Survey and inspection teams need drones that keep flying at remote sites without a pilot changing batteries. They need a drone docking station on a trailer, which a car can tow and one technician can set up. It launches, recovers and shelters the drones and makes them ready to fly again by itself.

Two quadcopters are built and delivered with each station, and it has room for more. Their flying layout is fixed: motors on a 570 mm square and rigid 470 mm propellers. Each has a removable 22.2 V, 10 Ah battery pack.

The trailer takes a 50 mm tow ball 430 mm above the road and a 12 V, 7-pin supply.

The maker builds special vehicles. It has metal, wood and plastics workshops, and the usual suppliers of castings, mouldings, forgings, extrusions, coatings and electronics.

| Target | Limit |
|---|---|
| Volume | 20 a year |
| Drones housed | 5 |
| Drone; battery pack | up to 5 kg; 1.5 kg |
| Road size | 2.0 m wide, 4.2 m long with drawbar, 2.0 m high |
| Mass (unbraked); on the ball | 750 kg; 25 to 75 kg |
| Landing error | 300 mm any way |
| Landing to ready for take-off | 10 min |
| Mains | 230 V, 3,300 W |
| Without mains | 20 pack charges in an 8 h day |
| Weather | IP55; 35 °C in full sun; snow 0.75 kN/m² |
| Packs under charge | 45 °C at most |
| Push of moving parts within reach | 150 N at most |
| Ground under the trailer | falls by up to 150 mm |
| Radio and position reference | 1.7 m up or higher, clear of the approach |
| Cost to build, tooling included | 35,000 euro |

---

**Five drones in the width of a car**

With its blades at any angle, a drone needs 570 + 470 = 1,040 mm each way. Five side by side take 5.4 m². A 4.2 m trailer with a metre of drawbar has about 6.4 m² of roof, so nothing useful is left to land on. I stack them instead: one landing deck of 1,550 × 2,340 mm, five shelves below it and one lift. The price is that a failed lift strands every stored drone.

The blades still decide the opening. The body is 1,050 mm wide, with 886 mm between its top beams, so a drone with loose blades cannot pass. Folding propellers are ruled out, so I park the rigid ones 24.5° off the lengthwise direction, held by magnets. The tips then stand 285 + 235 × sin 24.5° = 382 mm from the middle, and an 800 mm opening passes them. A drone is 144 mm tall, so the shelves are 165 mm apart.

Charging in the drone takes 10 Ah / 8 A = 75 minutes, against the 10 allowed. The packs must therefore be exchanged. A gripper on a hoist draws the pack and pushes it into one of ten charging bays. The bays stand in five magazines, half a shelf pitch off the shelves, so the gripper can pass between them to any drone.

**From 300 mm out to one exact place**

A sloping cradle that catches a 300 mm error would be about 860 × 910 mm and stand over most of the opening, and the drone would still have to be moved to a shelf. I keep the deck flat and push. Two centring bars wait with their inner faces 570 mm from the middle. A drone 300 mm off reaches 300 + 128 = 428 mm at that height, so it lands between them.

A sweep bar does the other direction. The drone lands on the marker, which lies on the hatch, so the bar first draws it back with two holding magnets. The hatch opens, the lift brings up a tray, and the bar pushes the drone into the tray's nest.

Sliding 5 kg at a friction of 0.5 takes 25 N. The sweep drive is rated at 60 N. Its 1.2 N m motor on an 11.5 mm pulley radius gives 105 N. The bar is 50 × 50 × 3 mm tube, 1,484 mm long, and bends about 0.5 mm under 100 N in the middle. One cross shaft links the belts at its two ends, which keeps it square. The centring motor gives 0.55 N m × 5 / 0.0115 m = 240 N before losses, more than people may be pushed with, so its driver limits it to 140 N.

**A roof that opens**

A hinged lid stands up in the approach and catches the wind. Two halves sliding sideways would each reach 800 mm from the middle, past the deck's edge at 775. So the hatch drops 31 mm and slides 1,024 mm under the near half of the deck.

Squeezing its seal takes 3.9 m × 40 N/m × 2.5/1.5 = 260 N, and I estimate 135 N for the hatch's weight. Two screw motors of 260 N each are rated together at 440 N. Six sprung bolts then carry the shut hatch, so snow does not rest on those screws. Water in the seam runs into a gutter and down a pipe through the floor.

**Lift, shuttle and battery handler**

A belt lift would need a brake to hold its load, so I use two linked Tr16×4 screws, which lock themselves. At 400 N and 35% efficiency they need 400 × 0.004 / (2π × 0.35) = 0.73 N m, and the motor is rated at 1.9. At 40 mm/s it turns at 600 rpm, where a stepper gives less, so I want that margin measured. The worst pose is with the loaded tray run out to the deck's edge: its 80 N then hang about 1,000 mm from the rails, and I take the other 320 N at 515 mm. That puts (80 × 1.0 + 320 × 0.515) / 0.068 / 2 = 1.8 kN on each carriage, which suits 15 mm profile rails.

The other axes, need against motor:
- shuttle: 30 N, 0.34 of 0.55 N m
- hatch slide: 60 N, 0.69 of 1.2 N m
- hoist: 250 N, 0.45 of 1.2 N m, also to be measured, at its 750 rpm
- pack slide: 100 of 120 N
- gripper: 40 N a jaw, 0.72 of the servo's 3.4 N m

The line shafts run in 608 bearings and the lift and hoist screws in 6000s. Each is held lengthwise at one place and floats in its other bearings, because the aluminium frame grows more than the steel. Sweep bar and shuttle run along the road, so their motors have power-off brakes. The pack slide runs that way too, but its screw of 8 mm lead doesn't lock itself and has no brake; whether it stays put on the road is to be tested.

**Building twenty a year**

The body frame is welded from aluminium tube, mostly 40 × 40 × 3 mm; steel of the same section would weigh 2.9 times as much. The skin is 2 mm 5052, laser-cut, folded and riveted. A one-piece deck with its skirts would unfold to over 1,700 mm, wider than common 1,500 mm sheet, so it has a middle sheet and two wings. The chassis is zinc-coated steel tube, with vent holes where a closed tube would trap gas or zinc.

Besides sign and marker, which are film, there are eighteen designs of plastic part. At perhaps 5,000 euro a mould, moulding would add 18 × 5,000 / 20 = 4,500 euro to each hub of the first year. I have them sintered in PA12, which needs no tooling. The same cost aim makes me buy axle, wheels, coupling, motors, rails and cooler from stock ranges.

**Power, heat and leads**

Two 51.2 V, 100 Ah batteries lie low near the axle, on a pan that comes down on a trolley jack. Filtered fans would let spray and dust in and never cool below the outside air, so the body is sealed and has an 800 W cooler, carried by the frame. Leads to moving parts run in five energy chains of 38 mm bend radius. The radio and position reference stand on a separate tripod, because a mast on the deck would be in the approach.

**Assembly and service**

The hub is built aside: frame, shelves, hatch drive, lift, battery handler, hatch, walls, deck and bars. It is then bolted through the plywood floor to the chassis, and the batteries go in from below. Four doors reach the control panel, the lift's drive, the battery handler with the mains switch, and the shelves. Rails and magazines are shimmed after welding, which costs hours but spares machining a 2.3 m frame.

**Against the brief**

- Volume: met; no piece that I make needs a mould or a die of its own.
- Five drones: met, with five trays.
- Drone 5 kg, pack 1.5 kg: to be tested in a full cycle. The drive figures above cover both, if lift and hoist keep enough torque at speed.
- Road size: met; 1.70 m wide over the mudguards, 3.7 m long, 1.69 m high.
- Towing car: met; the coupling takes a 50 mm ball at 430 mm, and the lamps have a 12 V, 7-pin plug.
- Mass: the budget is 490 kg, but a first count of the pieces comes nearer 560. Both are under 750; to be weighed. I estimate 47 kg on the ball, also to be weighed.
- Landing error: met; 142 mm is left beside the drone, and lengthwise 1,145 − (467.5 + 300 + 157) = 220 mm to the end of the flat deck.
- Ten minutes: to be tested; the longest moves add up to about five.
- Mains: to be tested; 3,000 W / 0.93 = 3,226 W, but below 91% efficiency the charger would pass the limit.
- Without mains: 20 charges take 20 × 0.222 / 0.94 = 4.7 kWh. Eight hours of electronics and cooler, at about 172 + 410 = 582 W, take 4.7. That is 9.4 of 10.2 kWh; to be tested, with little to spare.
- IP55: to be tested. The loose end of the mains lead has an IP67 plug with a cap, because the common type is only IP44. The open hatch lets rain in, and the floor has drains. The motors of shuttle and lift, the tray locks, the hatch bolts and the two batteries stand in that rain, so I buy them sealed to IP65.
- Heat: I estimate 990 W of losses and sun, and 34 W/K through the skin. The air settles at 35 + (990 − 800) / 34 = 41 °C. To be tested, because packs under charge are warmer than the air. The charger reads each pack's thermistor and is set to lower its current from 43 °C and to stop at 45, so charging takes longer on hot days.
- Snow: met with the hatch shut; 693 N on it is 116 N a bolt, against 5 kN, and the widest bay of deck sheet sees about 15 MPa. The hatch cannot open under that load, because its two screws give 520 N at most and must first raise it off the bolts. The snow has to be cleared. Does the buyer accept that flights wait for that?
- Push: missed at the rising hatch and at the lift, which are stronger than the limit and rely on switching strips that don't guard enough yet. The drivers are set to hold the bars and the sliding hatch to 140 N or less, which is close to the limit and has to be measured. The hatch's strip only tells the control board, too little to guard fingers against 520 N, so it must stop the drop motors through a safety relay. How that relay ignores the seal's own squeeze, and how a caught finger is freed, has to be worked out. The lift's strip guards only its far end; at the near end the arms rise 18 mm from the open hatch's edge, enough to catch a finger, so that gap must be guarded too. A strip there would stand in the way of tray and shuttle, so this guard also has to be worked out.
- Ground: met; the 700 mm props reach 200 mm below the wheels.
- One technician: not shown; setting up four props, jockey wheel, tripod and three leads alone has to be tried.
- Radio and position reference: met, at 1.93 m against 1.7; the tripod stands 2.7 m to the side of the deck's middle, and a drone 300 mm off reaches 0.82 m.
- Cost: not costed, so 35,000 euro isn't shown; parts, hours and tooling have to be priced before release. Stock drive parts, folded sheet and printing without moulds serve it.

**What I do next**

The model that follows doesn't have the first of these yet.

1. Rework the hatch's stop circuit, guard the lift's near end and try both; without them the model isn't released.
2. Ask the buyer about snow. If flights may not wait, the hub needs a way to clear its deck by itself. Stronger drop motors alone won't do, because a layer of snow can't slide under the deck with the hatch.

design.py (build123d, millimetres) builds the pieces and their assembly, and ends with product, the parts list, where each made piece names the folder of its shop programs. Its other words: bodies: what moves as one, the first standing still; joins: how the copies of a body hold; joints: a tree, each at 0 in the pose drawn; stops: copies that meet at the end of a range; couples: gears, screws, belts and cables; cables: drawn only; order: each copy with the way it comes from, and how far; show: about six seconds of the product at work; bends: pressed aside as the other moves; yearly: how many are made in a year; spec: the ratings, loads, sizes and flows of such a product; drives: what moves each axis; tools: tool points with their payload. Part 1 of 7:

FILE: design.py
"""A trailer-mounted hub that launches, recovers, stores and re-batteries five drones.

x runs across the deck, y along it from the sign (near) to the drawbar (far), z up from the ground.
Sizes come first, then the pieces, then the layout, which places them in the order of assembly.
Each row of screws or rivets is laid out once, and gives its holes to the pieces that it passes.
"""

import functools
import math
from collections import defaultdict, namedtuple
from contextlib import contextmanager

from build123d import *


YEARLY = 20
SIDES = (-1, 1)

# Deck
DECK_Z, DECK_W, DECK_L = 1600, 1550, 2340
SKIN = 2  # deck, walls and doors
BRACKET = 3  # folded brackets
EDGE_BREAK = 0.3  # on the cut edges of large sheets and the ends of tubes that a hand meets
RIM_W, RIM_ANGLE, RIM_BEND = 25, 50, 4  # the chamfer round the deck
RIM_SLOPE = math.tan(math.radians(RIM_ANGLE))
EDGE_X, EDGE_Y = DECK_W / 2, DECK_L / 2
RIM_Z = DECK_Z - RIM_W * RIM_SLOPE
UNDER_Z = DECK_Z - SKIN
SKIRT_Z = 1490
FASCIA_TOP, FASCIA_RETURN = 1556.5, 20  # the centring bars reach in through the gap above it
FASCIA_END = (580, 1566.5)  # beyond their travel it rises to the rim, and shuts the pulleys off
SEAM_X, SEAM, SEAM_TAPE = 477, 1, 16
CAP_FACE, CAP_TOP, CAP_WALL = 37, 62, 3
CAP_SCREW_IN, CAP_SCREW_Z = 50, 1546
HATCH_W, HATCH_NEAR, HATCH_FAR, HATCH_GAP = 800, -110, 1045, 2  # the opening
HATCH_Y, HATCH_L = (HATCH_NEAR + HATCH_FAR) / 2, HATCH_FAR - HATCH_NEAR
MARKER, FILM = 745, 0.5
WING_RIVETS = [(x, k * 330) for x in (495, 571) for k in range(-3, 4)] + [(515, s * 1045) for s in SIDES]
DECK_RIVETS = [(s * 450, y) for s in SIDES for y in (-835, -318, -120, 490, 1040)]
DECK_RIVET_PITCH = 182
SOFFIT_X, SOFFIT_Z, SOFFIT_FLANGES, SOFFIT_BEND, SOFFIT_RIVET_Z = 662, 1484, (26, 14), 3, 1470  # it shuts the drives under a wing off from the road

# Body
BODY_W, BODY_L, FLOOR_Z = 1050, 2286, 500
WALL_X, WALL_Y = BODY_W / 2, BODY_L / 2
WALL_RETURN = 21  # the end walls fold round the corner posts
WALL_RIVET_Z = (600, 880, 1160, 1440)
SIGN_Z, SIGN_W, SIGN_H = 1100, 1012, 345
CORNER_TAPE, CORNER_TAPE_X = (14, 940), 514
STOP_Z, EYE_X, EYE_Z = 1376, 495, 1461
SOCKETS, PLUG_RING = [(-408, 780), (-366, 718)], 10  # network and power for the mast
MAINS_PLUG_R, MAINS_PLUG_AT = 35, (-930, -150)
INLET = (-410, 610)  # mains
DOOR_W, DOOR_H, DOOR_Z, DOOR_LAP = 440, 540, 1130, 20  # the opening
DOOR_Y = {-1: (-810, 852), 1: (-810, 270)}  # to the panel and the lift's drive, to the handler and the shelves
DOOR_FRAME, DOOR_FRAME_W = (340, 510, 30), 30  # it keeps the door flat against its gasket
DOOR_RAIL, DOOR_RAIL_L = 25, 490  # above and below each opening, it keeps the wall flat
DOOR_SWITCH, DOOR_SWITCH_RIVETS, DOOR_SWITCH_X, DOOR_SWITCH_Y = (36, 13, 10), 22, WALL_X - SKIN - DOOR_RAIL / 2, 192
RESET_AT = (-547, 1300)  # on the left wall
FOAM, GASKET, GASKET_W = 5, 3.5, 10  # as cut, and squeezed by 30%
SEAL_H, SEAL_GAP = 7, 5.5  # hollow rubber on hatch and doors, free and squeezed; that takes 40 N a metre
DRAINS, DRAIN_D = [(s * 440, y) for s in SIDES for y in (60, 1040)], 14  # for rain that falls through the open hatch
HINGE_PITCH, LATCH_IN = 380, 28
WALL_GLANDS, GLAND_Z = {-1: (-1030, -995, -960, -925), 1: (-400,)}, 1512
COOLER, COOLER_Z = (460, 400, 200), 1130
COOLER_FLANGE, COOLER_BOLTS = (540, 3), (500, 340)  # wide, thick; it is screwed through the wall to four mounts on the lift's columns
COOLER_SCREWS = (170, 360)  # from inside, they draw the wall onto its gasket
COOLER_TERMINAL, COOLER_LEAD_UP = (40, 20, 32), 100  # it reaches in through the upper window

# Welded frame of aluminium tube
TUBE, TUBE_WALL, FLAT_TUBE = 40, 3, 20
FRAME_X, FRAME_Y = WALL_X - SKIN, WALL_Y - SKIN
POST_X, POST_Y = FRAME_X - TUBE / 2, FRAME_Y - TUBE / 2
INNER_X, INNER_Y = FRAME_X - TUBE, FRAME_Y - TUBE
SILL_Z, SILL_TOP = FLOOR_Z + TUBE / 2, FLOOR_Z + TUBE
TOP_BEAM_W, TOP_BEAM_H = 80, 60
BEAM_TOP = UNDER_Z - TOP_BEAM_H
BEAM_Z, BEAM_UNDER = BEAM_TOP - TUBE / 2, BEAM_TOP - TUBE
STRINGER_X, STRINGER_W = 571, 30
RAIL_BEAM_X = 725
SIDE_POST_Y = (-505, -25, 560)
DECK_BEAM_Y = (-1042, -600, -155, 1078)
FOOT_Y, FOOT_BOLT_X, FOOT_BOLTS, FOOT = (-693, -163, 897), 608, 30, (100, 50, 6)

# Drive parts
Guide = namedtuple("Guide", "width high pitch screw hole head sink top gap wide long along across deep")
GUIDE_9 = Guide(9, 6.5, 20, 3, 3.5, 6, 3.5, 10, 2, 20, 28.9, 10, 15, 3)
GUIDE_15 = Guide(15, 10, 40, 3, 3.5, 6, 4.5, 16, 4, 32, 42.1, 20, 25, 4)
GUIDE_H15 = Guide(15, 15, 60, 4, 4.5, 7.5, 5.3, 28, 4.3, 34, 61.4, 26, 26, 5)
STOP_ASIDE, STOP_H = 12, 10  # a rail's end stop
Motor = namedtuple("Motor", "side body long pitch pilot boss shaft reach cap")  # long: with the encoder under its cap
NEMA17_BRAKED = Motor(42.3, 76, 94, 31, 22, 2, 5, 24, 36)
NEMA17_GEARED = Motor(42.3, 80, 98, 31, 22, 2, 8, 24, 36)
NEMA17_SCREW = Motor(42.3, 48, 60, 31, 22, 2, 8, 0, 36)
NEMA23 = Motor(56.4, 56, 78, 47.14, 38.1, 1.6, 8, 21, 50)
NEMA23_BRAKED = Motor(56.4, 84, 106, 47.14, 38.1, 1.6, 8, 21, 38)
NEMA23_LONG = Motor(56.4, 76, 98, 47.14, 38.1, 1.6, 8, 21, 50)
MOTOR_FLANGE = 5
FLAT, MOTOR_FLAT, SHAFT_FLAT = 0.5, 15, 20  # for the pulleys' set screws: depth, lengths
BELT_PITCH, BELT_W, BELT_T, PULLEY_TEETH = 3, 9, 1.3, 24  # HTD 3M
PULLEY_OD, PULLEY_FLANGE, PULLEY_L, PULLEY_HUB, PULLEY_FACE = 22.16, 26, 20.2, 7.5, 10.3
PULLEY_MID = (PULLEY_L + PULLEY_HUB) / 2  # from the hub's end to the belt's middle
BELT_R = 11.7  # the belt's back begins this far from a pulley's axis
BELT_OFF = 7.5  # from a mounting face to the belt's middle
IDLER_SLIDE, IDLER_SLOTS, TAKE_UP = (66, 16, 6), (30, 48), 6  # an idler or a motor slides this far to tension its belt
BELT_OUT = IDLER_SLIDE[2] + BELT_OFF  # from the beam that carries a slide
BELT_TURN = 360 / (PULLEY_TEETH * BELT_PITCH)  # degrees a millimetre
NIP_GAP, NIP_FILL, NIP_HOOD, NIP_SCREWS = 3.5, (56, 14, 21), (23, 2.5), (38, 50)  # guards fill the wedge between a pulley and its belt's runs
NIP_PLUG = (40, 18, 10)  # those of the centring belts are bonded into the stringers' ends: high, high between the runs, deep
SHOE_REACH, SHOE_L, SHOE_SCREWS = 36, 36, 26  # foot to the pulleys' centre line; six teeth hold each end of a belt
CLAMP_L, CLAMP_SCREWS, SQUARING = 36, 24, 3  # shoes and clamps slide by a tooth's pitch to square a bar
SHAFT_D = 8
BEARING_608, BEARING_6000 = (8, 22, 7), (10, 26, 8)
SEAT_608, SEAT_6000 = ((d - 0.01, width) for _, d, width in (BEARING_608, BEARING_6000))  # K7: the outer rings are pressed in
PILLOW_H, PILLOW_W, PILLOW_T, PILLOW_TOP, PILLOW_SCREWS = 24, 38, 12, 39, 29
SHAFT_FLOAT = 1  # a line shaft's floating bearings slide this far each way, as the frame grows more than the shaft
FLOAT_SEAT_608 = BEARING_608[1] + 0.02, BEARING_608[2] + 2 * SHAFT_FLOAT  # H7
PILLOW_BORE, SCREW_BLOCK_BORE, NUT_BLOCK_BORE, TR8_BORE = 19, 22, 28.5, 10.5
PIN_CHAMFER = 0.8
Z_FACE, Z_WEB, Z_SCREW, Z_SCREWS, Z_FOOT = 32, 38, 68, 16, 80  # the cranked motor bracket
LEAD_D, LEAD = 16, 4  # Tr16x4 holds its load without a brake
LEAD_NUT = (48, 12, 28, 44, 38)  # flange, its thickness, body, length, bolt circle
TR8_NUT = (22, 3.5, 10.2, 15, 16)
SCREW_Y, SCREW_BELT = 1070, 189  # the upright screws; motor to screw
SCREW_BLOCK, BLOCK_SCREWS = (50, 20, 68, 15), 30  # wide, ahead of the screw, behind it, thick
SCREW_FLOAT, MOTOR_SLOT = 2, 8  # the upper bearing slides this far each way in its seat; the motor slides to tension its belt
FLOAT_SEAT = BEARING_6000[1] + 0.02, BEARING_6000[2] + 2 * SCREW_FLOAT  # H7
TENSION_ARM, TENSION_REACH, TENSION_X, ROLLER_D = (20, 60), 40, -144, 16
NUT_BLOCK = (56, 24, 36)  # wide, thick, pitch of its two screws
COLUMN_OFF = 62  # screw to column
COLUMN_Y = INNER_Y - TUBE
PLATE_T, MOTOR_PLATE_T = 8, 6
PLATE_BACK = COLUMN_Y - GUIDE_H15.top
PLATE_FRONT = PLATE_BACK - PLATE_T
SENSOR, SENSOR_SINK, SENSOR_BEHIND = (20, 12, 13), 5, 24  # its top senses; on a screw block it stands behind the screw
LOCK, LOCK_FOOT, LOCK_SCREWS = (30, 16, 17), 1.5, 23  # a solenoid draws its sprung bolt
LOCK_BOLT, LOCK_UP, LOCK_OUT, LOCK_STROKE = 7, 9, 10, 8
CHAIN_W, CHAIN_H, CHAIN_R = 26, 23, 38  # energy chain, 18 x 17 inside
CHAIN_LINK, CHAIN_TAB, CHAIN_TAB_T, CHAIN_HOLES = 20, 46, 3, (28, 40)  # its end pieces, from the mouth
CHAIN_ASIDE, TROUGH = 46, (40, 40, 2)  # an upright chain hangs beside its column, a level one lies in an angle

# A1, sweep bar
SWEEP_Y, SWEEP_Z, SWEEP_BAR, SWEEP_L, SWEEP_TRAVEL = -1055, 1660, 50, 1484, 1800
SWEEP_TOP = SWEEP_Z + SWEEP_BAR / 2
SWEEP_WINDOW_X, SWEEP_WINDOW = 290, (130, 28)
SWEEP_SCREWS, SWEEP_SCREW_PITCH = 25, 55
CUFF_L, LEG_GAP = 57, 4
CUFF_SCREWS = [(693, 12), (718, 12), (693, -12)]
HOOK_Z, HOOK_X, HOOK_FLAG = BEAM_UNDER - GUIDE_15.top, 668, 38  # its flag trips the home sensor
SWEEP_CHAIN_X, SWEEP_CHAIN_Y, CHAIN_POST, HOOK_LEAD = 650, SWEEP_Y + 55, (13, 28), (677, SWEEP_Y - 5)
LEAD_CLIP, LEAD_CLIP_UP = (12, 14, 8), 28  # on the slope of the right leg
SADDLE_L = 444
PUSHER_W, PUSHER_L, PUSHER_SCREW_PITCH, PUSHER_NOSE = 275, 157, 81, 150
MAGNET_X, MAGNET_Z, MAGNET = 59, 62, (25, 20)  # holding magnets draw the drone back; they pass 6 mm clear of its camera
SWEEP_BELT_X = RAIL_BEAM_X - TUBE / 2 - BELT_OUT
SWEEP_SHAFT_Y, SWEEP_IDLER_Y = -INNER_Y + PILLOW_H, 830
SWEEP_PILLOW_X = 660  # the outer blocks' backs; the inner blocks stand inside the walls
SHOE_SHIFT, SHOE_SIDE = SHOE_SCREWS / 2, 1.5
LEVEL, LEVEL_SCREWS, LEVEL_X, LEVEL_DOWN, LEAD_UP = (47, 13, 13), 34, 578, 12, 11

# A2, centring bars
CENTRE_X, CENTRE_Z, CENTRE_BAR, CENTRE_TRAVEL = 590, 1618, (40, 20), 450
HORN_W, HORN_LEG, HORN_FOOT, HORN_KNEE, HORN_GAP = 102, 50, 1540, 1574, 4  # the bracket at each end of a bar
HORN_SCREW_X = (533 - LEVEL_SCREWS / 2, 533 + LEVEL_SCREWS / 2)
CENTRE_CARRIAGE_X, CENTRE_CLAMP_X = 502, 492
CENTRE_SHAFT_X, CENTRE_BELT_Z = STRINGER_X + STRINGER_W / 2 + PILLOW_H, 1561
CENTRE_PILLOW_Y = (100, 1122)  # the backs of the fixed and of the floating blocks
CENTRE_BELT_Y, PULLEY_PLATE_SCREWS = FRAME_Y + BRACKET + BELT_OFF, 24
HANGER_Y, HANGER_T, CENTRE_SENSOR_X = WALL_Y + GUIDE_15.top, 5, -533
SLEEVE_L = EDGE_Y + HORN_GAP - HANGER_Y - HANGER_T

# A3, hatch: it drops, then slides under the near half of the deck
HATCH_DROP, HATCH_TRAVEL = 31, 1024
HATCH_OVER = 1  # it rises this far past flush, so that every lug is clear of its bolt
HATCH_RIB_X, HATCH_RIB_Y = 350, (-70, 1000)
RIB_CAP = 3  # welded tight over each end of an end rib, where it crosses the gutter
HATCH_RIVET_Y = (25, 264, 667)  # none stands in the drone's way
SEAL_OUT, SEAL_W = 5, 6  # a ledge presses the seal under the deck; between seal and ribs it is the gutter of seam and panel
SEAL_RING = HATCH_W + 2 * SEAL_OUT, HATCH_L + 2 * SEAL_OUT
GUTTER_DRAIN, FUNNEL, FUNNEL_Z, FUNNEL_SCREWS, PIPE_D, PIPE_Z = (-310, 1032), (36, 44), 1532, (10, 32), 12, 470
SPOUT = (14, 1.5, 20)  # welded in flush with the gutter's floor
BEARER, BEARER_Y, DROP_X = (30, 10, 872), (100, 450, 800), 422  # a carriage runs beside each end of a bearer
HATCH_STOP = FLAT_TUBE - 5 - HATCH_OVER  # it carries a screw's head up to the deck at the top of the hatch's travel
BEARER_Z = UNDER_Z - FLAT_TUBE - BEARER[1]
HATCH_LUG, HATCH_BOLT_Y, LUG_PLAY = (30, 15, 120), (-45, 490, 975), 0.2  # the shut hatch is let down on six bolts, which take snow and people off its screws
HATCH_BOLT, HATCH_BOLT_OUT, HATCH_BOLT_IN, HATCH_BOLT_STROKE, BOLT_COLLAR = 12, 14, 15, 12, 3
BOLT_BARREL, BOLT_FACE, BOLT_SCREWS = (20, 60), (70, 30, 3), 52  # the barrel lies in a top beam
HATCH_BOLT_X, HATCH_BOLT_Z = FRAME_X - TOP_BEAM_W, UNDER_Z - FLAT_TUBE - HATCH_LUG[1] - LUG_PLAY - HATCH_BOLT / 2
BEAM_LEAD = (494, -560)  # where the bolts' lead leaves its beam
HATCH_RAIL_X = 463
TROLLEY_Z, TROLLEY_T, TROLLEY = BEAM_TOP - GUIDE_15.top, 5, (960, 772, 82, 66)  # wide, long, side, tie
GUIDE_PIN, DROP_SCREW_L, DROP_LEAD = (10, 64), 58, 2
HATCH_BELT_Z, HATCH_SHOE_Y = TROLLEY_Z - TROLLEY_T - SHOE_REACH, 160
HATCH_MOTOR_Y = -POST_Y + Z_SCREW
HATCH_IDLER_Y = SIDE_POST_Y[2] + sum(IDLER_SLOTS) / 2
HATCH_CHAIN_Y, HATCH_TROUGH_Y = 590, (-45, 625)
HATCH_CHAIN_Z = TROLLEY_Z - TROLLEY_T - STOP_H - CHAIN_H / 2

# A4 and A5, lift, shuttle and shelves
SHELF_PITCH = 165
SHELF_Z = [696 + SHELF_PITCH * k for k in range(5)]  # tops of the trays
TRAY_LIFT, PIN_DROP = 5, 8  # a tray goes in this far above its shelf, over the pegs; this far below, the drive pin is free
SWAP_Z = SHELF_Z[1] + TRAY_LIFT  # the lift waits at the empty shelf
LIFT_Y, SHUTTLE_TRAVEL, LIFT_OVER = 535, 895, 4  # the lift can pass the deck, so that a loaded tray is taught just proud of it
SHELF_Y = LIFT_Y - SHUTTLE_TRAVEL
TRAY_W, TRAY_T, TRAY_NEAR, TRAY_FAR, TRAY_PIN, TRAY_TONGUE = 400, 3, 154, 365, 372, 18  # from the drone's middle
RUNNER, RUNNER_WALL, RUNNER_X, RUNNER_L, RUNNER_END = 20, 2, 203, 490, -31
RUNNER_DOWN = TRAY_T + RUNNER_WALL
NEST_T, NEST_W, NEST_PLAY, NEST_MOUTH = 8, 14, 0.5, 125
KEEPER, KEEPER_SCREWS, KEEPER_PLAY = (40, 10, 5), 24, 0.6  # wide, reach into the hull, thick: it holds the drone down in its nest
NEST_CATCH, NEST_STRIKE_Z = (40, 11, 16), 27  # on the keeper: it holds the drone home against the shuttle's jerk and the holding magnets' remanence
OPTIC, OPTIC_SCREWS, OPTIC_WINDOW = (20, 32, 12), 24, 8  # optical sensors beside the spine look up
OPTIC_HULL_Y, OPTIC_TRAY_Y, OPTIC_X = 153, 100, -TUBE / 2 - OPTIC[2] / 2  # one sees the hull through the tray while it is within 4 mm of home, the other sees the tray
SHELF_BAR_T, CATCH_Y, PEG_X = 8, SIDE_POST_Y[1] - SHELF_Y, 172
LIFT_NEAR, LIFT_ARM, LIFT_TIE_Y, CHEEK_TIE_Y, CHEEK_T = 44, (30, 60), 120, 790, 5
LIFT_RAIL_X, LIFT_CHAIN_DOWN = SCREW_BELT + COLUMN_OFF, 95
LIFT_PLATE_W, LIFT_PLATE_H, LIFT_CARRIAGE_DOWN, LIFT_NUT_DOWN = 540, 170, (78, 146), 101
SAFETY_EDGE, SAFETY_DOWN, SAFETY_RAIL = (15, 24), 18, (7, 1.5, 10, 2)  # a safety edge stands on the plate where it passes the deck; its rail: high, wall, flange and its thickness
SAFETY_SCREW_X = (-220, -110, 0, 110, 220)
SPINE_DOWN = RUNNER_DOWN + LIFT_ARM[1] - TUBE / 2
FINGER_DOWN = SPINE_DOWN - SHOE_REACH
SHUTTLE_Y, SHUTTLE_MOTOR_Y, SHUTTLE_IDLER_Y, SHUTTLE_SHOE_Y = 987, 1003, 47, 973.5
SHUTTLE_MOUNT_X = TUBE / 2 + 29
DRIVE_PIN, PIN_COLLAR, PIN_CONE, FINGER_FLAG = (10, 7), (16, 3), 2, 36

# A6 to A8, battery handler and charging bays
PACK, PACK_LUG, PACK_UP, PACK_EYE = (104, 160, 42), (24, 20, 24), 29, 6.2
PACK_KEY, PACK_NOSE = 8, (4, 12)  # its upper corners are cut, so that it fits one way up; its nose tapers
PACK_LOCK_Y, PACK_NOTCH = 127, (5.5, 1, 0.3)  # for the drone's bolt: deep, and play before and behind it
PLUG, PLUG_NOSE, PLUG_SCREWS, PLUG_SINK = (56, 14, 7), (30, 8, 8), 44, 4.5
PACK_SOCKET_DOWN, PACK_MAGNET_UP, BAY_MAGNET, TRAY_MAGNET = 9, 10, (20, 3), (20, 5)
PACK_Z = SHELF_Z[1] + PACK_UP
BAY_PITCH, BAY_WALL, BAY_PLAY, BAYS = 46, 3, 0.3, 2
MAGAZINE_Y, MAGAZINE_L, BAY_ROOM = -570, 150, 18  # its back; room for the plugs
MAGAZINE_UP = [z - SHELF_Z[1] - SHELF_PITCH / 2 for z in SHELF_Z]  # between two magazines the gripper reaches a shelf's drone
BAY_UP = [(k - (BAYS - 1) / 2) * BAY_PITCH for k in range(BAYS)]
BAY_POST_X, BAY_POST_Y, SET_SLOT = -95, -620, 4  # slots line up the gripper with the drone, shims the bays with the gripper
CARRIER, CARRIER_SCREW_Y, CARRIER_SCREW_Z = (148, 84, 6), (-138, -15), 34  # welded on the post, it holds a magazine along its whole side
BAY_VENT, BAY_VENT_PITCH, BAY_WINDOW, BAY_BRACE = 20, 27, (82, 110), 8  # cooling air; crossed braces keep the box from twisting
DOCK_X, DOCK_Z, DOCK_PITCH, DOCK_PAD = -66, 33, 11, (10, 31.5, 2)  # on a stored drone's face: 0 V, 24 V to stand by on, and a line straight to its pack's lock
DOCK, DOCK_FOOT, DOCK_SCREWS, DOCK_BACK = (27, 12, 37), (10, 3), 16, 10  # on each stripper, so far from the hull
DOCK_LEAF, DOCK_PRESS = (4, 0.3, 20, 8), 1.9  # wide, thick, free to bend, held in the block; the pads wipe them as the tray is set down
STRIPPER_UP, STRIPPER_X = TRAY_LIFT + 2, -63  # its underside over the shelf, and its side toward the gripper
DOCK_LEAF_Z = [DOCK_Z + TRAY_LIFT / 2 + k * DOCK_PITCH - STRIPPER_UP - PLATE_T for k in (-1, 0, 1)]  # over the stripper
BAY_BOARD, BAY_BOARD_SCREWS, BOARD_T, BOARD_CORNER = (104, 88), (92, 76), 1.6, 3
BAY_INLET_X, BAY_INLET_UP, BAY_INLET_PITCH, BAY_INLET_PEG, BAY_DATA_UP = 36, 14, 5.7, 7.3, -14  # Mega-Fit header, four poles; JST PH, seven
BAY_POWER_X, BAY_POWER_PITCH, BAY_POWER_HOLE, BAY_SIGNAL_X, BAY_SIGNAL_PITCH = 5, 6, 2.15, -11.2, 3.6  # the pads for a plug's short, slack leads
HOIST_X, HOIST_CARRIAGES, HOIST_NUT_DOWN, HOIST_PLATE = 150, 66, 38, (55, 232, 120)  # plate: from, to, high
SLIDE_X, SLIDE_UP, SLIDE_ARM_DOWN, SLIDE_END, SLIDE_TRAVEL, SLIDE_LEAD = 82, 19, 40, -548, 413, 8
SLIDE_BLOCK, SLIDE_SCREWS = (36, 36, 42), 26
SLIDE_FOOT = TUBE / 2 + GUIDE_15.top - SLIDE_ARM_DOWN
HOIST_CHAIN_DOWN, SLIDE_CHAIN_X, SLIDE_CHAIN_Y, SLIDE_TROUGH_Y = 30, 124, -964, (-985, -715)
SLIDE_CHAIN_UP = TROUGH[2] + CHAIN_H / 2 + 2 * CHAIN_R - SLIDE_ARM_DOWN - TUBE / 2
LIFT_RANGE, HOIST_RANGE = (SHELF_Z[0] - PIN_DROP - SWAP_Z, DECK_Z + LIFT_OVER - SWAP_Z), (MAGAZINE_UP[0] + BAY_UP[0], SHELF_Z[-1] - SHELF_Z[1])
CHAIN_FIXED_Z = {"lift": round(SWAP_Z - RUNNER_DOWN - LIFT_CHAIN_DOWN + sum(LIFT_RANGE) / 2), "hoist": round(PACK_Z - HOIST_CHAIN_DOWN + sum(HOIST_RANGE) / 2)}
GRIP_Y, GRIP_PLATE, GRIP_T = -968, (60, 32, 40), 6  # front face; half width, half height, top at the slide block
GRIP_TRAVEL, GRIP_RAIL_UP, PINION_UP = 12.3, -20, 14  # shut, each pad is squeezed by 0.3
MODULE, PINION_TEETH, GEAR_FACE, GEAR_Y, BACKLASH = 1, 18, 6, 3.5, 0.1
RACK_BACK, RACK_GAPS, RACK_L = 7, 10, 62
JAW_X, JAW_W, JAW_H, JAW_BASE, JAW_FINGER, JAW_REACH, JAW_PIN = 26, 29, 62, 4, 6, 27.9, 18  # open
JAW_CARRIAGE_X, JAW_ROOT, PAD_T = 44, 4, 2
SERVO = (40.4, 20, 49.5, 10, 10.1)  # case, its width, pitch of the ear holes both ways, output from the end

# Electrics
PANEL, PANEL_T, PANEL_SPACER = (470, 560), 4, 45  # it faces the near left door
PANEL_X, PANEL_Y, PANEL_Z = PANEL_SPACER - INNER_X, (SIDE_POST_Y[0] - POST_Y) / 2, DOOR_Z
PANEL_EARS, PANEL_EAR_Z, PANEL_EAR_H = POST_Y + SIDE_POST_Y[0], (930, 1260), 60
TIE_RIVETS = [(-270, 1284), (-82, 1284), (285, 1284), (-270, 1008), (272, 1030), (-270, 775), (0, 775), (212, 874), (315, 898), (315, 942)]  # in the near wall
DRIVER = (76, 118, 34)
DRIVER_AT = [(-980 + 84 * i, z) for z, count in ((1335, 5), (1205, 4)) for i in range(count)]
CONTROL_BOARD, CONTROL_HOLES, CONTROL_AT, STANDOFF_H, STANDOFF_STUD = (180, 100), (170, 90), (-930, 1055), 8, 5
CONTROL_PLUGS = {name: 12 * k - 72 for k, name in enumerate(
    ("edge", "locks", "lift", "shuttle", "hoist", "magnets", "servo", "pack slide", "hatch drop", "hatch slide", "centring", "sweep", "stop"))}
CONTROL_SIDE_Y, CONTROL_USB_X = 20, -30  # the sockets at the board's side and lower edge
BATTERY, BATTERY_X, BATTERY_Y = (442, 400, 133), 233, -338
BATTERY_BOLTS = (400, 422)
PAN, PAN_SCREW_Y = (1030, 490, 80), (-228, -76, 76, 228)  # the batteries stand on a pan that hangs from the sills, and come down with it
PAN_OPENING, PAN_CORNER, PAN_DRAIN_Y = (916, 446), 6, 100
PAN_REBATE = (16, GASKET)  # under the floor: it squeezes the foam by 30%, and by 26% where the loaded pan sags
PANEL_GEAR = {"Mission computer": (-775, 1055), "Router": (-680, 1055), "Terminal rail": (-620, 1000),
              "Drive contactor": (-700, 925), "Safety relay": (-780, 925), "Edge relay": (-860, 925), "Relay module": (-985, 925)}
LIFT_RELAY_AT = (-905, 925)  # a second edge relay
FLOOR_GEAR = {"Mains charger": (345, -825), "Drive converter": (350, 200), "Battery breaker": (350, 500)}
POWER_GEAR = {"Pack charger": (386, 851), "Mains box": (386, 1191)}  # on a panel at the near corner post, just inside the near right door
POWER_PANEL, POWER_Y = (276, 1305), PANEL_T - INNER_Y  # its free edge and its top; its face
POWER_POST_SCREWS, POWER_SILL_SCREWS = [(POST_X + 5, z) for z in (700, 1000, 1280)], [(x, SILL_Z) for x in (300, 450)]
ANTENNA, ANTENNA_AT = (80, 22), (-400, 1300)  # outside each side wall
EARTH_Z = 1360

# Drone
DRONE_Y, DRONE_H, DRONE_WALL, LID_T = -708, 118, 2.5, 2
DRONE_KEEL, DRONE_FLOOR = (3, 11), 3  # a 15 degree ramp that rides over seam, marker and tray
DRONE_CORE, CORE_WINDOW, TUNNEL_FLARE = 160, (100, 26, 93), (3, 12)  # a box of walls ties the arms' sockets together
CONTROLLER_Y, BELLY_CAMERA, BELLY_CAMERA_Y, LENS_D = -30, (30, 30, 18), 112, 16
DRONE_FACE, DRONE_SIDE = 157, 128
DRONE_QUARTER = [(72, DRONE_FACE), (97, 112), (DRONE_SIDE, 80)]
DRONE_CHEEK, CHEEK_Z = [(157, 50), (166, 0)], 40
LID_SCREWS = [(s * 67, e * 150) for s in SIDES for e in SIDES] + [(s * k, e * k) for k in (90, 99) for s in SIDES for e in SIDES] + [(152, e * 44) for e in SIDES]
MOTOR_SQUARE = 570
MOTOR_R = MOTOR_SQUARE / math.sqrt(2)
ARM_D, ARM_Z, ARM_FROM, ARM_TO = 25, 83, 115, 368
POD_D, POD_Z, POD_TOP, POD_NECK = 58, 64, 100, 325
ROTOR_D, ROTOR_H, ROTOR_SCREWS = 57, 27, 25
PROP_D, PROP_HUB = 470, (52, 24, 12)
PROP_ANGLES = {(-1, 1): 78, (1, 1): 118, (1, -1): 117, (-1, -1): 39}
PROP_PARKED = 24.5
INDEX_MAGNET, INDEX_R, INDEX_Z, INDEX_GAP = (6, 3), 33.5, POD_TOP + 6, 1  # magnets hold a parked propeller without power
INDEX_CHEEK, INDEX_SPOKE, INDEX_PLAY = (28, 3, 9), 8, 0.1  # two cheeks key each ring to the flats of its propeller's hub
INDEX_RINGS = {(-1, 1): "Index ring far left", (1, 1): "Index ring far right", (1, -1): "Index ring near right", (-1, -1): "Index ring near left"}
PINCH_X, PINCH_Z, PINCH_W, PINCH_SLIT = POD_NECK + 6 - MOTOR_R, ARM_Z - 21, 11, 1
BLADE = [(16, 16, 0, 0), (30, 22, 1, 10), (48, 36, 2, 16), (72, 42, 4, 14), (120, 38, 3, 10), (180, 28, 1, 8), (PROP_D / 2 - 7, 17, 0, 6), (PROP_D / 2, 12, 0, 6)]  # radius, chord, sweep, pitch angle
RADIO_COVER = (88, 86, 24)
LEDGE, LEDGE_Z = (45, 104), 100
VENT_X, VENT_Z, VENT_D = -52, 95, 32
STALK_X, STALK_Z, STALK_OUT, STALK_L, STALK_FOLD = -3, 96, 16, 144, 80
STALK_SCREWS = [(-15, -14), (15, -14)]
BEACON_X, CAMERA_AT = -30, (36, 88)
DRONE_LEADS = {  # where a lead leaves the hull, and which way
    "stalk": ((STALK_X, -DRONE_FACE, 88), (0, -1, 0)),
    "camera": ((CAMERA_AT[0], -DRONE_FACE, CAMERA_AT[1]), (0, -1, 0)),
    "radio": ((-DRONE_SIDE, 0, 108), (-1, 0, 0)),
    "beacon": ((BEACON_X, DRONE_FACE, 106), (0, 1, 0)),
}

# Trailer
BED_X, BED_NEAR, BED_FAR, PLY = 635, -1290, 1150, 12
BED_Y, BED_L = (BED_NEAR + BED_FAR) / 2, BED_FAR - BED_NEAR
CHASSIS, CHASSIS_TOP = (40, 60, 3), FLOOR_Z - PLY
CHASSIS_Z, CHASSIS_UNDER = CHASSIS_TOP - CHASSIS[1] / 2, CHASSIS_TOP - CHASSIS[1]
CROSS_Y = [BED_Y + 600 * k for k in range(-2, 3)]
BOARD_Z, BOARD_SHEET, BOARD_RAIL, BOARD_LIP, BOARD_BEND = 800, 1.2, 30, 18, 3.5
DRAWBAR, DRAWBAR_TO, BRACE_Y, BRACE_ANGLE, BRACE_L = 70, 2150, 1790, 35, 980
BALL_Y, BALL_Z = 2260, 430  # 50 mm coupling ball
WHEEL_Y, WHEEL_X, WHEEL_R, TYRE_W, RIM_D, WHEEL_PCD = -210, 740, 289, 157, 330, 100  # 155/80 R13
AXLE_Y, AXLE_BEAM, AXLE_PLATE, AXLE_BOLT_X, AXLE_BOLTS = -40, 80, (90, 170, 6), 570, 130
GUARD_W, GUARD_R = 215, 390
LAMP_X, LAMP, LAMP_SCREWS = 378, (150, 56, 30), 110  # UN R48: 600 or more between the lamps, 400 or less to the outer edge
NUMBER_PLATE, PLATE_SCREWS, REFLECTOR_Z, REFLECTOR_Y = (530, 124, 3), 400, 560, (-1100, 950)
WHEEL_BOLT, WHEEL_CONE = (12, 1.5, 20), 4  # M12x1.5 with a 60 degree seat
LAMP_LEAD_X, LAMP_LEAD_ASIDE, TRAILER_PLUG_Y = -60, -530, 1650  # the lead passes beside the battery pan
PROP_X, JOCKEY_Y, JOCKEY_R, LEG_D, LEG_OFF = 525, 1910, 100, 48, 36  # 48 mm props and jockey wheel
PROP_L = 700  # it reaches ground that lies 200 lower than the wheels

# Mast
MAST_X, MAST_Y, MAST_TURN, TRIPOD_TURN = -2710, 1160, 69, 65
TRIPOD_R, TRIPOD_HEAD, TRIPOD_FOOT, TRIPOD_H = 430, 390, 135, 1826
MAST_BOX, MAST_CONE, MAST_BASE_T = (345, 140, 107), 104, 3
MAST_Z = TRIPOD_H + MAST_CONE
MAST_SCREWS, MAST_SOCKET_X, MAST_BUTTON = (324, 119), -135, (-20, 32)
CONE_SCREW_OUT, CONE_SCREW_UP, CONE_SEAT = 17.5, 12, 10  # the screw that locks the cone on its spigot, and the flat for its head
MAST_FOOT, MAST_CORNER, MAST_TIE = 12, 10, (-2800, 1080, 1688)


# ---------------------------------------------------------------- shared features

V = Vector
X, Y, Z = V(1, 0, 0), V(0, 1, 0), V(0, 0, 1)
UP = (Align.CENTER, Align.CENTER, Align.MIN)
DOWN = (Align.CENTER, Align.CENTER, Align.MAX)
PITCH = {3: 0.5, 4: 0.7, 5: 0.8, 6: 1, 8: 1.25, 10: 1.5, 12: 1.75}
CLEARANCE = {2.9: 3.2, 3: 3.4, 4: 4.5, 4.2: 4.5, 5: 5.5, 6: 6.6, 8: 9, 10: 11, 12: 13.5}
RivetNut = namedtuple("RivetNut", "hole head deep thread neck grams")
RIVET_NUTS = {4: RivetNut(6, 7, 8.7, 4.5, 4.7, 1.1), 5: RivetNut(7, 8, 9.8, 5.5, 5.6, 1.6), 6: RivetNut(9, 10, 11.2, 6.5, 7.2, 3.4)}
SINK = 0.5  # a rivet nut's countersink
Bore = namedtuple("Bore", "at along d depth kind")  # kind: clear, sunk, tap, blind tap, ream, pilot, pocket, or early (drilled before welding)
HOLES = defaultdict(list)  # by piece, in its own coordinates


def at(origin, x=X, z=Z):
    return Plane(Vector(origin), x_dir=Vector(x), z_dir=Vector(z)).location


def facing(origin, z):
    """A place whose z is given, for round things."""
    return at(origin, Y if abs(Vector(z).X) > 0.9 else X - Vector(z) * Vector(z).X, z)


def polar(r, degrees, z=0):
    return Vector(r * math.cos(math.radians(degrees)), r * math.sin(math.radians(degrees)), z)


def grid(a, b):
    return [(s * a / 2, e * b / 2) for s in SIDES for e in SIDES]


def slots(centres, d, travel):
    """Along x."""
    with BuildSketch() as sketch:
        with Locations(*centres):
            SlotCenterToCenter(travel, d)
    return sketch.sketch


def slab(xs, ys, zs, mode=Mode.ADD):
    """A block between limits."""
    with Locations((min(xs), min(ys), min(zs))):
        Box(*(abs(b - a) for a, b in (xs, ys, zs)), align=Align.MIN, mode=mode)


def rod(start, end, d, mode=Mode.ADD):
    """A cylinder from point to point."""
    run = Vector(end) - Vector(start)
    with Locations(facing(start, run.normalized())):
        Cylinder(d / 2, run.length, align=UP, mode=mode)


def shaft_flat(d, start, end):
    """On the +x side of a shaft along z."""
    slab((d / 2 - FLAT, d), (-d, d), (start, end), Mode.SUBTRACT)


def outline(points, radius=0):
    with BuildSketch() as sketch:
        with BuildLine():
            Polyline(*points, close=True)
        make_face()
        if radius:
            fillet(sketch.vertices(), radius)
    return sketch.sketch


def rounded(w, h, radius, centre=(0, 0)):
    with BuildSketch() as sketch:
        with Locations(centre):
            RectangleRounded(w, h, radius)
    return sketch.sketch


def bevelled(w, h, corner, lower=None):
    """A rectangle with its corners cut; lower: the two lower ones, if they differ."""
    half = [(w / 2 - (lower or corner), -h / 2), (w / 2, (lower or corner) - h / 2), (w / 2, h / 2 - corner), (w / 2 - corner, h / 2)]
    return outline(half + [(-x, y) for x, y in half[::-1]])


def spin(points, mode=Mode.ADD):
    """Revolves a profile of (radius, z) about z."""
    revolve(Plane.XZ * outline(points), Axis.Z, mode=mode)


def bent(points, t, radius=None):
    """The section of folded sheet. The points follow one face, the metal lies to their left; the inner radius is t, unless given."""
    radius = radius or t
    face = [Vector(*p) for p in points]
    left = [Z.cross(b - a).normalized() for a, b in zip(face, face[1:])]
    back = [p + (m + n) * (t / (1 + m.dot(n))) for p, m, n in zip(face, left[:1] + left, left + left[-1:])]
    with BuildSketch() as section:
        add(outline(face + back[::-1]))
        for k in range(1, len(face) - 1):
            inner, outer = (back[k], face[k]) if left[k - 1].cross(left[k]).Z > 0 else (face[k], back[k])
            fillet(section.vertices().sort_by_distance(inner)[0], radius)
            fillet(section.vertices().sort_by_distance(outer)[0], radius + t)
    return section.sketch


def along_x(section, start, end, mode=Mode.ADD):
    """Extrudes a section drawn in (y, z)."""
    extrude(Plane.YZ.offset(start) * section, end - start, dir=X, mode=mode)


def along_y(section, start, end, mode=Mode.ADD):
    """Extrudes a section drawn in (x, z)."""
    extrude(Plane.XZ.offset(-start) * section, end - start, dir=Y, mode=mode)


def along_z(section, start, end, mode=Mode.ADD):
    extrude(Plane.XY.offset(start) * section, end - start, dir=Z, mode=mode)


def drill(piece):
    """The holes that the piece's screws, rivets and pins need. A blind thread is drilled three pitches deeper."""
    sizes = defaultdict(list)
    for hole in HOLES[piece]:
        sizes[hole.d, hole.depth].append(facing(hole.at, hole.along))
        if hole.kind == "blind tap":
            sizes[hole.d - PITCH[hole.d], hole.depth + 3 * PITCH[hole.d]].append(facing(hole.at, hole.along))
    for (d, depth), places in sizes.items():
        with Locations(*places):
            Cylinder(d / 2, depth, align=UP, mode=Mode.SUBTRACT)
    for hole in HOLES[piece]:
        if hole.kind == "sunk":
            with Locations(facing(hole.at, hole.along)):
                Cone(hole.d / 2 + SINK, hole.d / 2, SINK, align=UP, mode=Mode.SUBTRACT)


def break_edges(part, t, size):
    """Chamfers both sides of a sheet's cut edges, before its holes go in. A size of 0 leaves them as the laser does."""
    if size:
        cut = [face for face in part.faces() if 2 * face.area / face.outer_wire().length < t]
        sides = {edge for face in part.faces() if face not in cut for edge in face.edges()}
        chamfer([edge for face in cut for edge in face.edges() if edge in sides], size)


def plate(piece, sketch, t, edge=0):
    """A flat piece that stands on z = 0."""
    with BuildPart() as part:
        along_z(sketch, 0, t)
        break_edges(part, t, edge)
        drill(piece)
    return part.part


# ---------------------------------------------------------------- lengths of stock, along x about their middle

Stock = namedtuple("Stock", "kind w h wall length r mitres bevel", defaults=(0, (0, 0), 0))  # mitres: of each end; bevel: of both
LIFT_L = PLATE_FRONT - LIFT_NEAR
HORN_Y = EDGE_Y + HORN_GAP


def square(length, r=0):
    return Stock("box", TUBE, TUBE, TUBE_WALL, length, r)


STOCK = {
    "Sill left": square(2 * FRAME_Y),
    "Sill right": square(2 * FRAME_Y),
    "Near sill": square(2 * INNER_X),
    "Far sill": square(2 * INNER_X),
    "Cross sill": square(2 * INNER_X),
    "Corner post left": square(BEAM_UNDER - SILL_TOP, 3),
    "Corner post right": square(BEAM_UNDER - SILL_TOP, 3),
    "Side post": square(BEAM_TOP - SILL_TOP),
    "Near beam": square(2 * RAIL_BEAM_X + TUBE),
    "Far beam": square(2 * RAIL_BEAM_X + TUBE),
    "Top beam left": Stock("box", TOP_BEAM_W, TOP_BEAM_H, TUBE_WALL, 2 * FRAME_Y),
    "Top beam right": Stock("box", TOP_BEAM_W, TOP_BEAM_H, TUBE_WALL, 2 * FRAME_Y),
    "Stringer": Stock("box", STRINGER_W, TOP_BEAM_H, TUBE_WALL, 2 * FRAME_Y),
    "Rail beam left": Stock("box", TUBE, UNDER_Z - BEAM_UNDER, TUBE_WALL, 2 * INNER_Y),
    "Rail beam right": Stock("box", TUBE, UNDER_Z - BEAM_UNDER, TUBE_WALL, 2 * INNER_Y),
    "Deck beam": Stock("box", TUBE, FLAT_TUBE, TUBE_WALL, 2 * (FRAME_X - TOP_BEAM_W)),
    "Lift column": square(UNDER_Z - FLAT_TUBE - FLOOR_Z),
    "Hoist column": square(BEAM_UNDER + 12 - FLOOR_Z),
    "Bay post": square(BEAM_UNDER - SILL_TOP),
    "Bay brace": square(FRAME_Y + BAY_POST_Y - TUBE / 2),
    "Shelf bar": Stock("rect", TUBE, SHELF_BAR_T, 0, 2 * INNER_X),
    "Shelf runner": Stock("angle", RUNNER, RUNNER / 2, RUNNER_WALL, RUNNER_L),
    "Body foot": Stock("angle", *FOOT, 60),
    "Centring bar": Stock("box", *CENTRE_BAR, 2, 2 * (HORN_Y - (CENTRE_Z - HORN_KNEE) / RIM_SLOPE), bevel=90 - RIM_ANGLE),
    "Sweep bar": Stock("box", SWEEP_BAR, SWEEP_BAR, TUBE_WALL, SWEEP_L, 4),
    "Cable strip": Stock("rect", 3, 12, 0, SWEEP_SCREWS * SWEEP_SCREW_PITCH - 30),
    "Sweep shaft": Stock("round", SHAFT_D, SHAFT_D, 0, 2 * SWEEP_BELT_X + 12),
    "Centring shaft": Stock("round", SHAFT_D, SHAFT_D, 0, 2 * CENTRE_BELT_Y + 12),
    "Hatch rib": Stock("box", TUBE, FLAT_TUBE, TUBE_WALL, HATCH_RIB_Y[1] - HATCH_RIB_Y[0] - TUBE),
    "Hatch end rib": Stock("box", TUBE, FLAT_TUBE, TUBE_WALL, 2 * (HATCH_RIB_X - RIB_CAP) + TUBE),
    "Gutter spout": Stock("tube", SPOUT[0], *SPOUT),
    "Hatch lug": Stock("rect", *HATCH_LUG[:2], 0, HATCH_LUG[2]),
    "Guide bearer": Stock("rect", *BEARER[:2], 0, BEARER[2]),
    "Nut bearer": Stock("rect", *BEARER[:2], 0, BEARER[2]),
    "Lift arm": Stock("box", *LIFT_ARM, TUBE_WALL, LIFT_L),
    "Lift spine": square(LIFT_L),
    "Lift tie": Stock("box", TUBE, FLAT_TUBE, TUBE_WALL, 2 * RUNNER_X),
    "Cheek tie": Stock("box", TUBE, FLAT_TUBE, TUBE_WALL, 2 * LIFT_RAIL_X - CHEEK_T),
    "Chain bracket": Stock("rect", TUBE, PLATE_T, 0, 80),
    "Cooler mount": square(TUBE),
    "Hatch trough": Stock("angle", *TROUGH, HATCH_TROUGH_Y[1] - HATCH_TROUGH_Y[0]),
    "Slide trough": Stock("angle", *TROUGH, SLIDE_TROUGH_Y[1] - SLIDE_TROUGH_Y[0]),
    "Door rail": Stock("box", DOOR_RAIL, DOOR_RAIL, SKIN, DOOR_RAIL_L),
    "Lift runner": Stock("channel", 10, RUNNER, RUNNER_WALL, LIFT_L - 20, mitres=(45, 45)),  # the lower lip is a ramp for the tray
    "Tension arm": Stock("rect", TENSION_ARM[0], TENSION_ARM[0], 0, TENSION_ARM[1]),
    "Slide arm": square(PLATE_FRONT + SLIDE_END),
    "Chassis rail left": Stock("box", *CHASSIS, BED_L, 4),
    "Chassis rail right": Stock("box", *CHASSIS, BED_L, 4),
    "Cross member": Stock("box", *CHASSIS, 2 * (BED_X - CHASSIS[0]), 4),
    "End member": Stock("box", *CHASSIS, 2 * (BED_X - CHASSIS[0]), 4),
    "Stake": Stock("box", TUBE, TUBE, TUBE_WALL, BOARD_Z - CHASSIS_TOP, 4),
    "Drawbar": Stock("box", DRAWBAR, DRAWBAR, 3, DRAWBAR_TO - CROSS_Y[3] + 40, 5),
    "Drawbar brace": Stock("box", *CHASSIS, BRACE_L, 4, mitres=(90 - BRACE_ANGLE, 0)),
    "Frame sleeve": Stock("tube", 12, 12, 1.5, TUBE),
    "Prop sleeve": Stock("tube", 16, 16, 2.5, CHASSIS[0]),
    "Foot sleeve": Stock("tube", 16, 16, 2.5, CHASSIS[1]),
    "Jockey sleeve": Stock("tube", 16, 16, 2.5, DRAWBAR),
    "Coupling sleeve": Stock("tube", 17, 17, 2, DRAWBAR),
}

def sawn(piece, edge=0):
    """A length of stock with its holes. An angle has its corner, a channel the middle of its back, on the axis."""
    kind, w, h, wall, length, r, mitres, bevel = STOCK[piece]
    with BuildPart() as part:
        with BuildSketch(Plane.YZ):
            if kind in ("round", "tube"):
                Circle(w / 2)
                if wall:
                    Circle(w / 2 - wall, mode=Mode.SUBTRACT)
            elif kind == "angle":
                Polygon((0, 0), (w, 0), (w, wall), (wall, wall), (wall, h), (0, h), align=None)
            elif kind == "channel":
                Rectangle(w, h, align=(Align.CENTER, Align.MIN))
                with Locations((0, wall)):
                    Rectangle(w - 2 * wall, h, align=(Align.CENTER, Align.MIN), mode=Mode.SUBTRACT)
            else:
                RectangleRounded(w, h, r) if r else Rectangle(w, h)
                if kind == "box" and r > wall:
                    RectangleRounded(w - 2 * wall, h - 2 * wall, r - wall, mode=Mode.SUBTRACT)
                elif kind == "box":
                    Rectangle(w - 2 * wall, h - 2 * wall, mode=Mode.SUBTRACT)
        extrude(amount=length / 2 + (w if any(mitres) or bevel else 0), both=True)
        if any(mitres) or bevel:
            for s, mitre in zip(SIDES, mitres):
                split(bisect_by=Plane((s * length / 2, 0, 0), z_dir=(-s, -math.tan(math.radians(mitre)), -math.tan(math.radians(bevel)))))
        if edge:
            chamfer(part.faces().filter_by(Axis.X).edges(), edge)
        drill(piece)
    return part.part


def make_sill_left():
    return sawn("Sill left")


def make_sill_right():
    return sawn("Sill right")


def make_near_sill():
    return sawn("Near sill")


def make_far_sill():
    return sawn("Far sill")


def make_cross_sill():
    return sawn("Cross sill")


def make_corner_post_left():
    return sawn("Corner post left")


def make_corner_post_right():
    return sawn("Corner post right")


def make_side_post():
    return sawn("Side post")


def make_near_beam():
    return sawn("Near beam")


def make_far_beam():
    return sawn("Far beam")


def make_top_beam_left():
    return sawn("Top beam left")


def make_top_beam_right():
    return sawn("Top beam right")


def make_stringer():
    return sawn("Stringer")


def make_rail_beam_left():
    return sawn("Rail beam left")


def make_rail_beam_right():
    return sawn("Rail beam right")


def make_deck_beam():
    return sawn("Deck beam")


def make_lift_column():
    return sawn("Lift column")


def make_hoist_column():
    return sawn("Hoist column")


def make_bay_post():
    return sawn("Bay post")


def make_bay_brace():
    return sawn("Bay brace")


def make_shelf_bar():
    return sawn("Shelf bar")


def make_shelf_runner():
    return sawn("Shelf runner")


def make_body_foot():
    return sawn("Body foot")


def make_centring_bar():
    return sawn("Centring bar")


def make_cable_strip():
    return sawn("Cable strip")


def make_hatch_rib():
    return sawn("Hatch rib")


def make_hatch_end_rib():
    return sawn("Hatch end rib")


def make_gutter_spout():
    return sawn("Gutter spout")


def make_hatch_lug():
    return sawn("Hatch lug")


def make_guide_bearer():
    return sawn("Guide bearer")


def make_nut_bearer():
    return sawn("Nut bearer")


def make_lift_arm():
    return sawn("Lift arm")


def make_lift_spine():
    return sawn("Lift spine")


def make_lift_tie():
    return sawn("Lift tie")


def make_cheek_tie():
    return sawn("Cheek tie")


def make_chain_bracket():
    return sawn("Chain bracket")


def make_cooler_mount():
    return sawn("Cooler mount")


def make_hatch_trough():
    return sawn("Hatch trough")


def make_slide_trough():
    return sawn("Slide trough")


def make_door_rail():
    return sawn("Door rail")


def make_lift_runner():
    return sawn("Lift runner")


def make_tension_arm():
    return sawn("Tension arm")


def make_slide_arm():
    return sawn("Slide arm")


def make_chassis_rail_left():
    return sawn("Chassis rail left", EDGE_BREAK)


def make_chassis_rail_right():
    return sawn("Chassis rail right", EDGE_BREAK)


def make_cross_member():
    return sawn("Cross member")


def make_end_member():
    return sawn("End member", EDGE_BREAK)


def make_stake():
    return sawn("Stake")


def make_drawbar():
    return sawn("Drawbar", EDGE_BREAK)


def make_drawbar_brace():
    return sawn("Drawbar brace", EDGE_BREAK)


def make_frame_sleeve():
    return sawn("Frame sleeve")


def make_prop_sleeve():
    return sawn("Prop sleeve")


def make_foot_sleeve():
    return sawn("Foot sleeve")


def make_jockey_sleeve():
    return sawn("Jockey sleeve")


def make_coupling_sleeve():
    return sawn("Coupling sleeve")


def make_sweep_bar():
    with BuildPart() as bar:
        add(sawn("Sweep bar"))
        for s in SIDES:  # windows to the leads inside
            along_z(rounded(*SWEEP_WINDOW, 5, (s * SWEEP_WINDOW_X, -4)), SWEEP_BAR / 2 - TUBE_WALL, SWEEP_BAR / 2, Mode.SUBTRACT)
    return bar.part


def flatted(piece):
    half = STOCK[piece].length / 2
    with BuildPart() as shaft:
        add(sawn(piece))
        for s in SIDES:
            slab((s * half, s * (half - SHAFT_FLAT)), (-SHAFT_D, SHAFT_D), (SHAFT_D / 2 - FLAT, SHAFT_D), Mode.SUBTRACT)
    return shaft.part


def make_sweep_shaft():
    return flatted("Sweep shaft")


def make_centring_shaft():
    return flatted("Centring shaft")


# ---------------------------------------------------------------- skin; the deck's pieces have their origin on its top


def rim_line():
    drop = RIM_Z - DECK_Z
    return [(EDGE_Y, drop), (EDGE_Y - RIM_W, 0), (RIM_W - EDGE_Y, 0), (-EDGE_Y, drop)]


def end_rims():
    """The deck's section along y."""
    return bent(rim_line(), SKIN, RIM_BEND)


def make_joint_tape():
    with BuildPart() as tape:
        along_x(bent(rim_line()[::-1], FILM, RIM_BEND + SKIN), -SEAM_TAPE / 2, SEAM_TAPE / 2)
    return tape.part


def make_corner_tape():
    return plate("Corner tape", rounded(*CORNER_TAPE, 1), FILM)


def make_deck_sheet(edge=EDGE_BREAK):
    with BuildPart() as deck:
        along_x(end_rims(), -SEAM_X, SEAM_X)
        along_z(rounded(HATCH_W, HATCH_L, 5, (0, HATCH_Y)), -SKIN, 0, Mode.SUBTRACT)
        break_edges(deck, SKIN, edge)
        drill("Deck sheet")
    return deck.part


def make_deck_wing(edge=EDGE_BREAK):
    side = bent([(EDGE_X, SKIRT_Z - DECK_Z), (EDGE_X, RIM_Z - DECK_Z), (EDGE_X - RIM_W, 0), (SEAM_X + SEAM, 0)], SKIN, RIM_BEND)
    with BuildPart() as wing:  # the corners are notched for the caps
        along_y(side, CAP_FACE - EDGE_Y, EDGE_Y - CAP_FACE)
        along_x(end_rims(), SEAM_X + SEAM, EDGE_X - CAP_FACE)
        break_edges(wing, SKIN, edge)
        drill("Deck wing")
    return wing.part


def make_fascia(edge=EDGE_BREAK):
    with BuildPart() as fascia:
        along_x(bent([(0, FASCIA_TOP - SKIRT_Z), (0, 0), (FASCIA_RETURN, 0)], SKIN), CAP_FACE - EDGE_X, EDGE_X - CAP_FACE)
        (x, top), low = FASCIA_END, FASCIA_TOP - SKIRT_Z
        for s in SIDES:
            along_y(outline([(s * x, low), (s * (EDGE_X - CAP_FACE), low), (s * (EDGE_X - CAP_FACE), top - SKIRT_Z), (s * (x + 10), top - SKIRT_Z)]), 0, SKIN)
        break_edges(fascia, SKIN, edge)
        drill("Fascia")
    return fascia.part


def soffit(piece, edge):
    """Its origin is on its top, against the wall; it reaches out along +x."""
    wide, (inner, outer), end = SOFFIT_X - WALL_X, SOFFIT_FLANGES, WALL_Y - WALL_RETURN - 3
    with BuildPart() as part:
        along_y(bent([(wide, -outer), (wide, 0), (0, 0), (0, -inner)], SKIN, SOFFIT_BEND), -end, end)
        break_edges(part, SKIN, edge)
        drill(piece)
    return part.part


def make_soffit_left(edge=EDGE_BREAK):
    return soffit("Soffit left", edge)


def make_soffit_right(edge=EDGE_BREAK):
    return soffit("Soffit right", edge)


def deck_corner(grow):
    """The deck's corner as a solid, grown all round. It fills the quadrant of -x and -y."""
    drop, crease, far = RIM_Z - DECK_Z, grow * math.tan(math.radians(RIM_ANGLE / 2)), -2 * CAP_TOP
    knee = drop + grow * math.tan(math.radians(45 - RIM_ANGLE / 2))
    section = outline([(far, SKIRT_Z - DECK_Z - grow), (grow, SKIRT_Z - DECK_Z - grow), (grow, knee), (crease - RIM_W, grow), (far, grow)])
    with BuildPart() as corner:
        along_y(section, far, grow)
        along_x(section, far, grow, Mode.INTERSECT)
    return corner.part


def make_corner_cap():
    drop, foot, inside = RIM_Z - DECK_Z, SKIRT_Z - DECK_Z, -CAP_SCREW_IN - 8
    with BuildPart() as cap:
        along_z(rounded(CAP_TOP + 30, CAP_TOP + 30, 18, (15 - CAP_TOP / 2, 15 - CAP_TOP / 2)), drop, CAP_WALL)
        slab((0.3 - CAP_FACE, CAP_WALL), (0.3 - CAP_FACE, CAP_WALL), (foot - CAP_WALL, drop))
        add(deck_corner(CAP_WALL), mode=Mode.INTERSECT)
        fillet(cap.edges().filter_by(Axis.Z).sort_by_distance((CAP_WALL, CAP_WALL, foot))[0], CAP_WALL)
        add(deck_corner(0.2), mode=Mode.SUBTRACT)
        # the block that skirt and fascia are screwed to
        slab((inside, -SKIN), (inside, -SKIN), (CAP_SCREW_Z - DECK_Z - 8, CAP_SCREW_Z - DECK_Z + 8))
        slab((0.3 - CAP_FACE, 1), (0.3 - CAP_FACE, 1), (CAP_SCREW_Z - DECK_Z - 8, CAP_SCREW_Z - DECK_Z + 8))
        slab((inside, -16), (inside, -16), (foot, drop), Mode.SUBTRACT)
        drill("Corner cap")
    return cap.part


def end_wall(piece, edge, windows=(), tab=0):
    """Its origin is the middle of its foot, outside; the body lies toward +y."""
    high = UNDER_Z - 2 - FLOOR_Z
    plan = bent([(-WALL_X, WALL_RETURN), (-WALL_X, 0), (WALL_X, 0), (WALL_X, WALL_RETURN)], SKIN)
    with BuildPart() as wall:
        along_z(plan, TUBE + 5, BEAM_UNDER - 2 - FLOOR_Z)
        slab((8 - WALL_X, WALL_X - 8), (0, SKIN), (0, high))
        if tab:  # it brings the centring bars' home sensor out to their hanger
            along_y(rounded(40, 30, 3, (tab + 12, BEAM_Z - FLOOR_Z)), 0, SKIN)
        for w, h, z in windows:
            along_y(rounded(w, h, 10, (0, z - FLOOR_Z)), 0, SKIN, Mode.SUBTRACT)
        break_edges(wall, SKIN, edge)
        drill(piece)
    return wall.part


def make_near_wall(edge=EDGE_BREAK):
    return end_wall("Near wall", edge, tab=CENTRE_SENSOR_X)


def make_far_wall(edge=EDGE_BREAK):  # the cooler's air goes out above and comes back below
    return end_wall("Far wall", edge, [(COOLER[0] - 90, 100, COOLER_Z + s * 100) for s in SIDES])


def side_wall(piece, side, edge):
    """Drawn in the body's (y, z). The top corners clear the end beams and the sweep shaft."""
    end, top, step = WALL_Y - WALL_RETURN - 1, UNDER_Z - 20, BEAM_UNDER - 1
    near, far = SWEEP_SHAFT_Y + 6, INNER_Y - 1
    with BuildSketch() as sketch:
        add(outline([(-end, FLOOR_Z), (end, FLOOR_Z), (end, step), (far, step), (far, top), (near, top), (near, step), (-end, step)]))
        for y in DOOR_Y[side]:
            add(rounded(DOOR_W, DOOR_H, 15, (y, DOOR_Z)), mode=Mode.SUBTRACT)
    return plate(piece, sketch.sketch, SKIN, edge)


def make_left_wall(edge=EDGE_BREAK):
    return side_wall("Left wall", -1, edge)


def make_right_wall(edge=EDGE_BREAK):
    return side_wall("Right wall", 1, edge)


def make_door(edge=EDGE_BREAK):
    return plate("Door", rounded(DOOR_W + 2 * DOOR_LAP, DOOR_H + 2 * DOOR_LAP, 12), SKIN, edge)


def ring(w, h, width, radius):
    with BuildSketch() as sketch:
        RectangleRounded(w, h, radius)
        RectangleRounded(w - 2 * width, h - 2 * width, radius, mode=Mode.SUBTRACT)
    return sketch.sketch


def make_door_gasket():  # its hollow is left out
    return plate("Door gasket", ring(DOOR_W + DOOR_LAP + GASKET_W, DOOR_H + DOOR_LAP + GASKET_W, GASKET_W, 15), SEAL_H)


def make_door_frame():
    wide, high, deep = DOOR_FRAME
    notch = 4 * SKIN
    with BuildPart() as frame:
        for half, other, fold in ((wide / 2, high / 2, along_y), (high / 2, wide / 2, along_x)):
            fold(bent([(-half, deep), (-half, 0), (half, 0), (half, deep)], SKIN), notch - other, other - notch)
        along_z(rounded(wide - 2 * DOOR_FRAME_W, high - 2 * DOOR_FRAME_W, 20), 0, SKIN, Mode.SUBTRACT)
    return frame.part


def make_sign():
    return plate("Sign", rounded(SIGN_W, SIGN_H, 2), FILM)
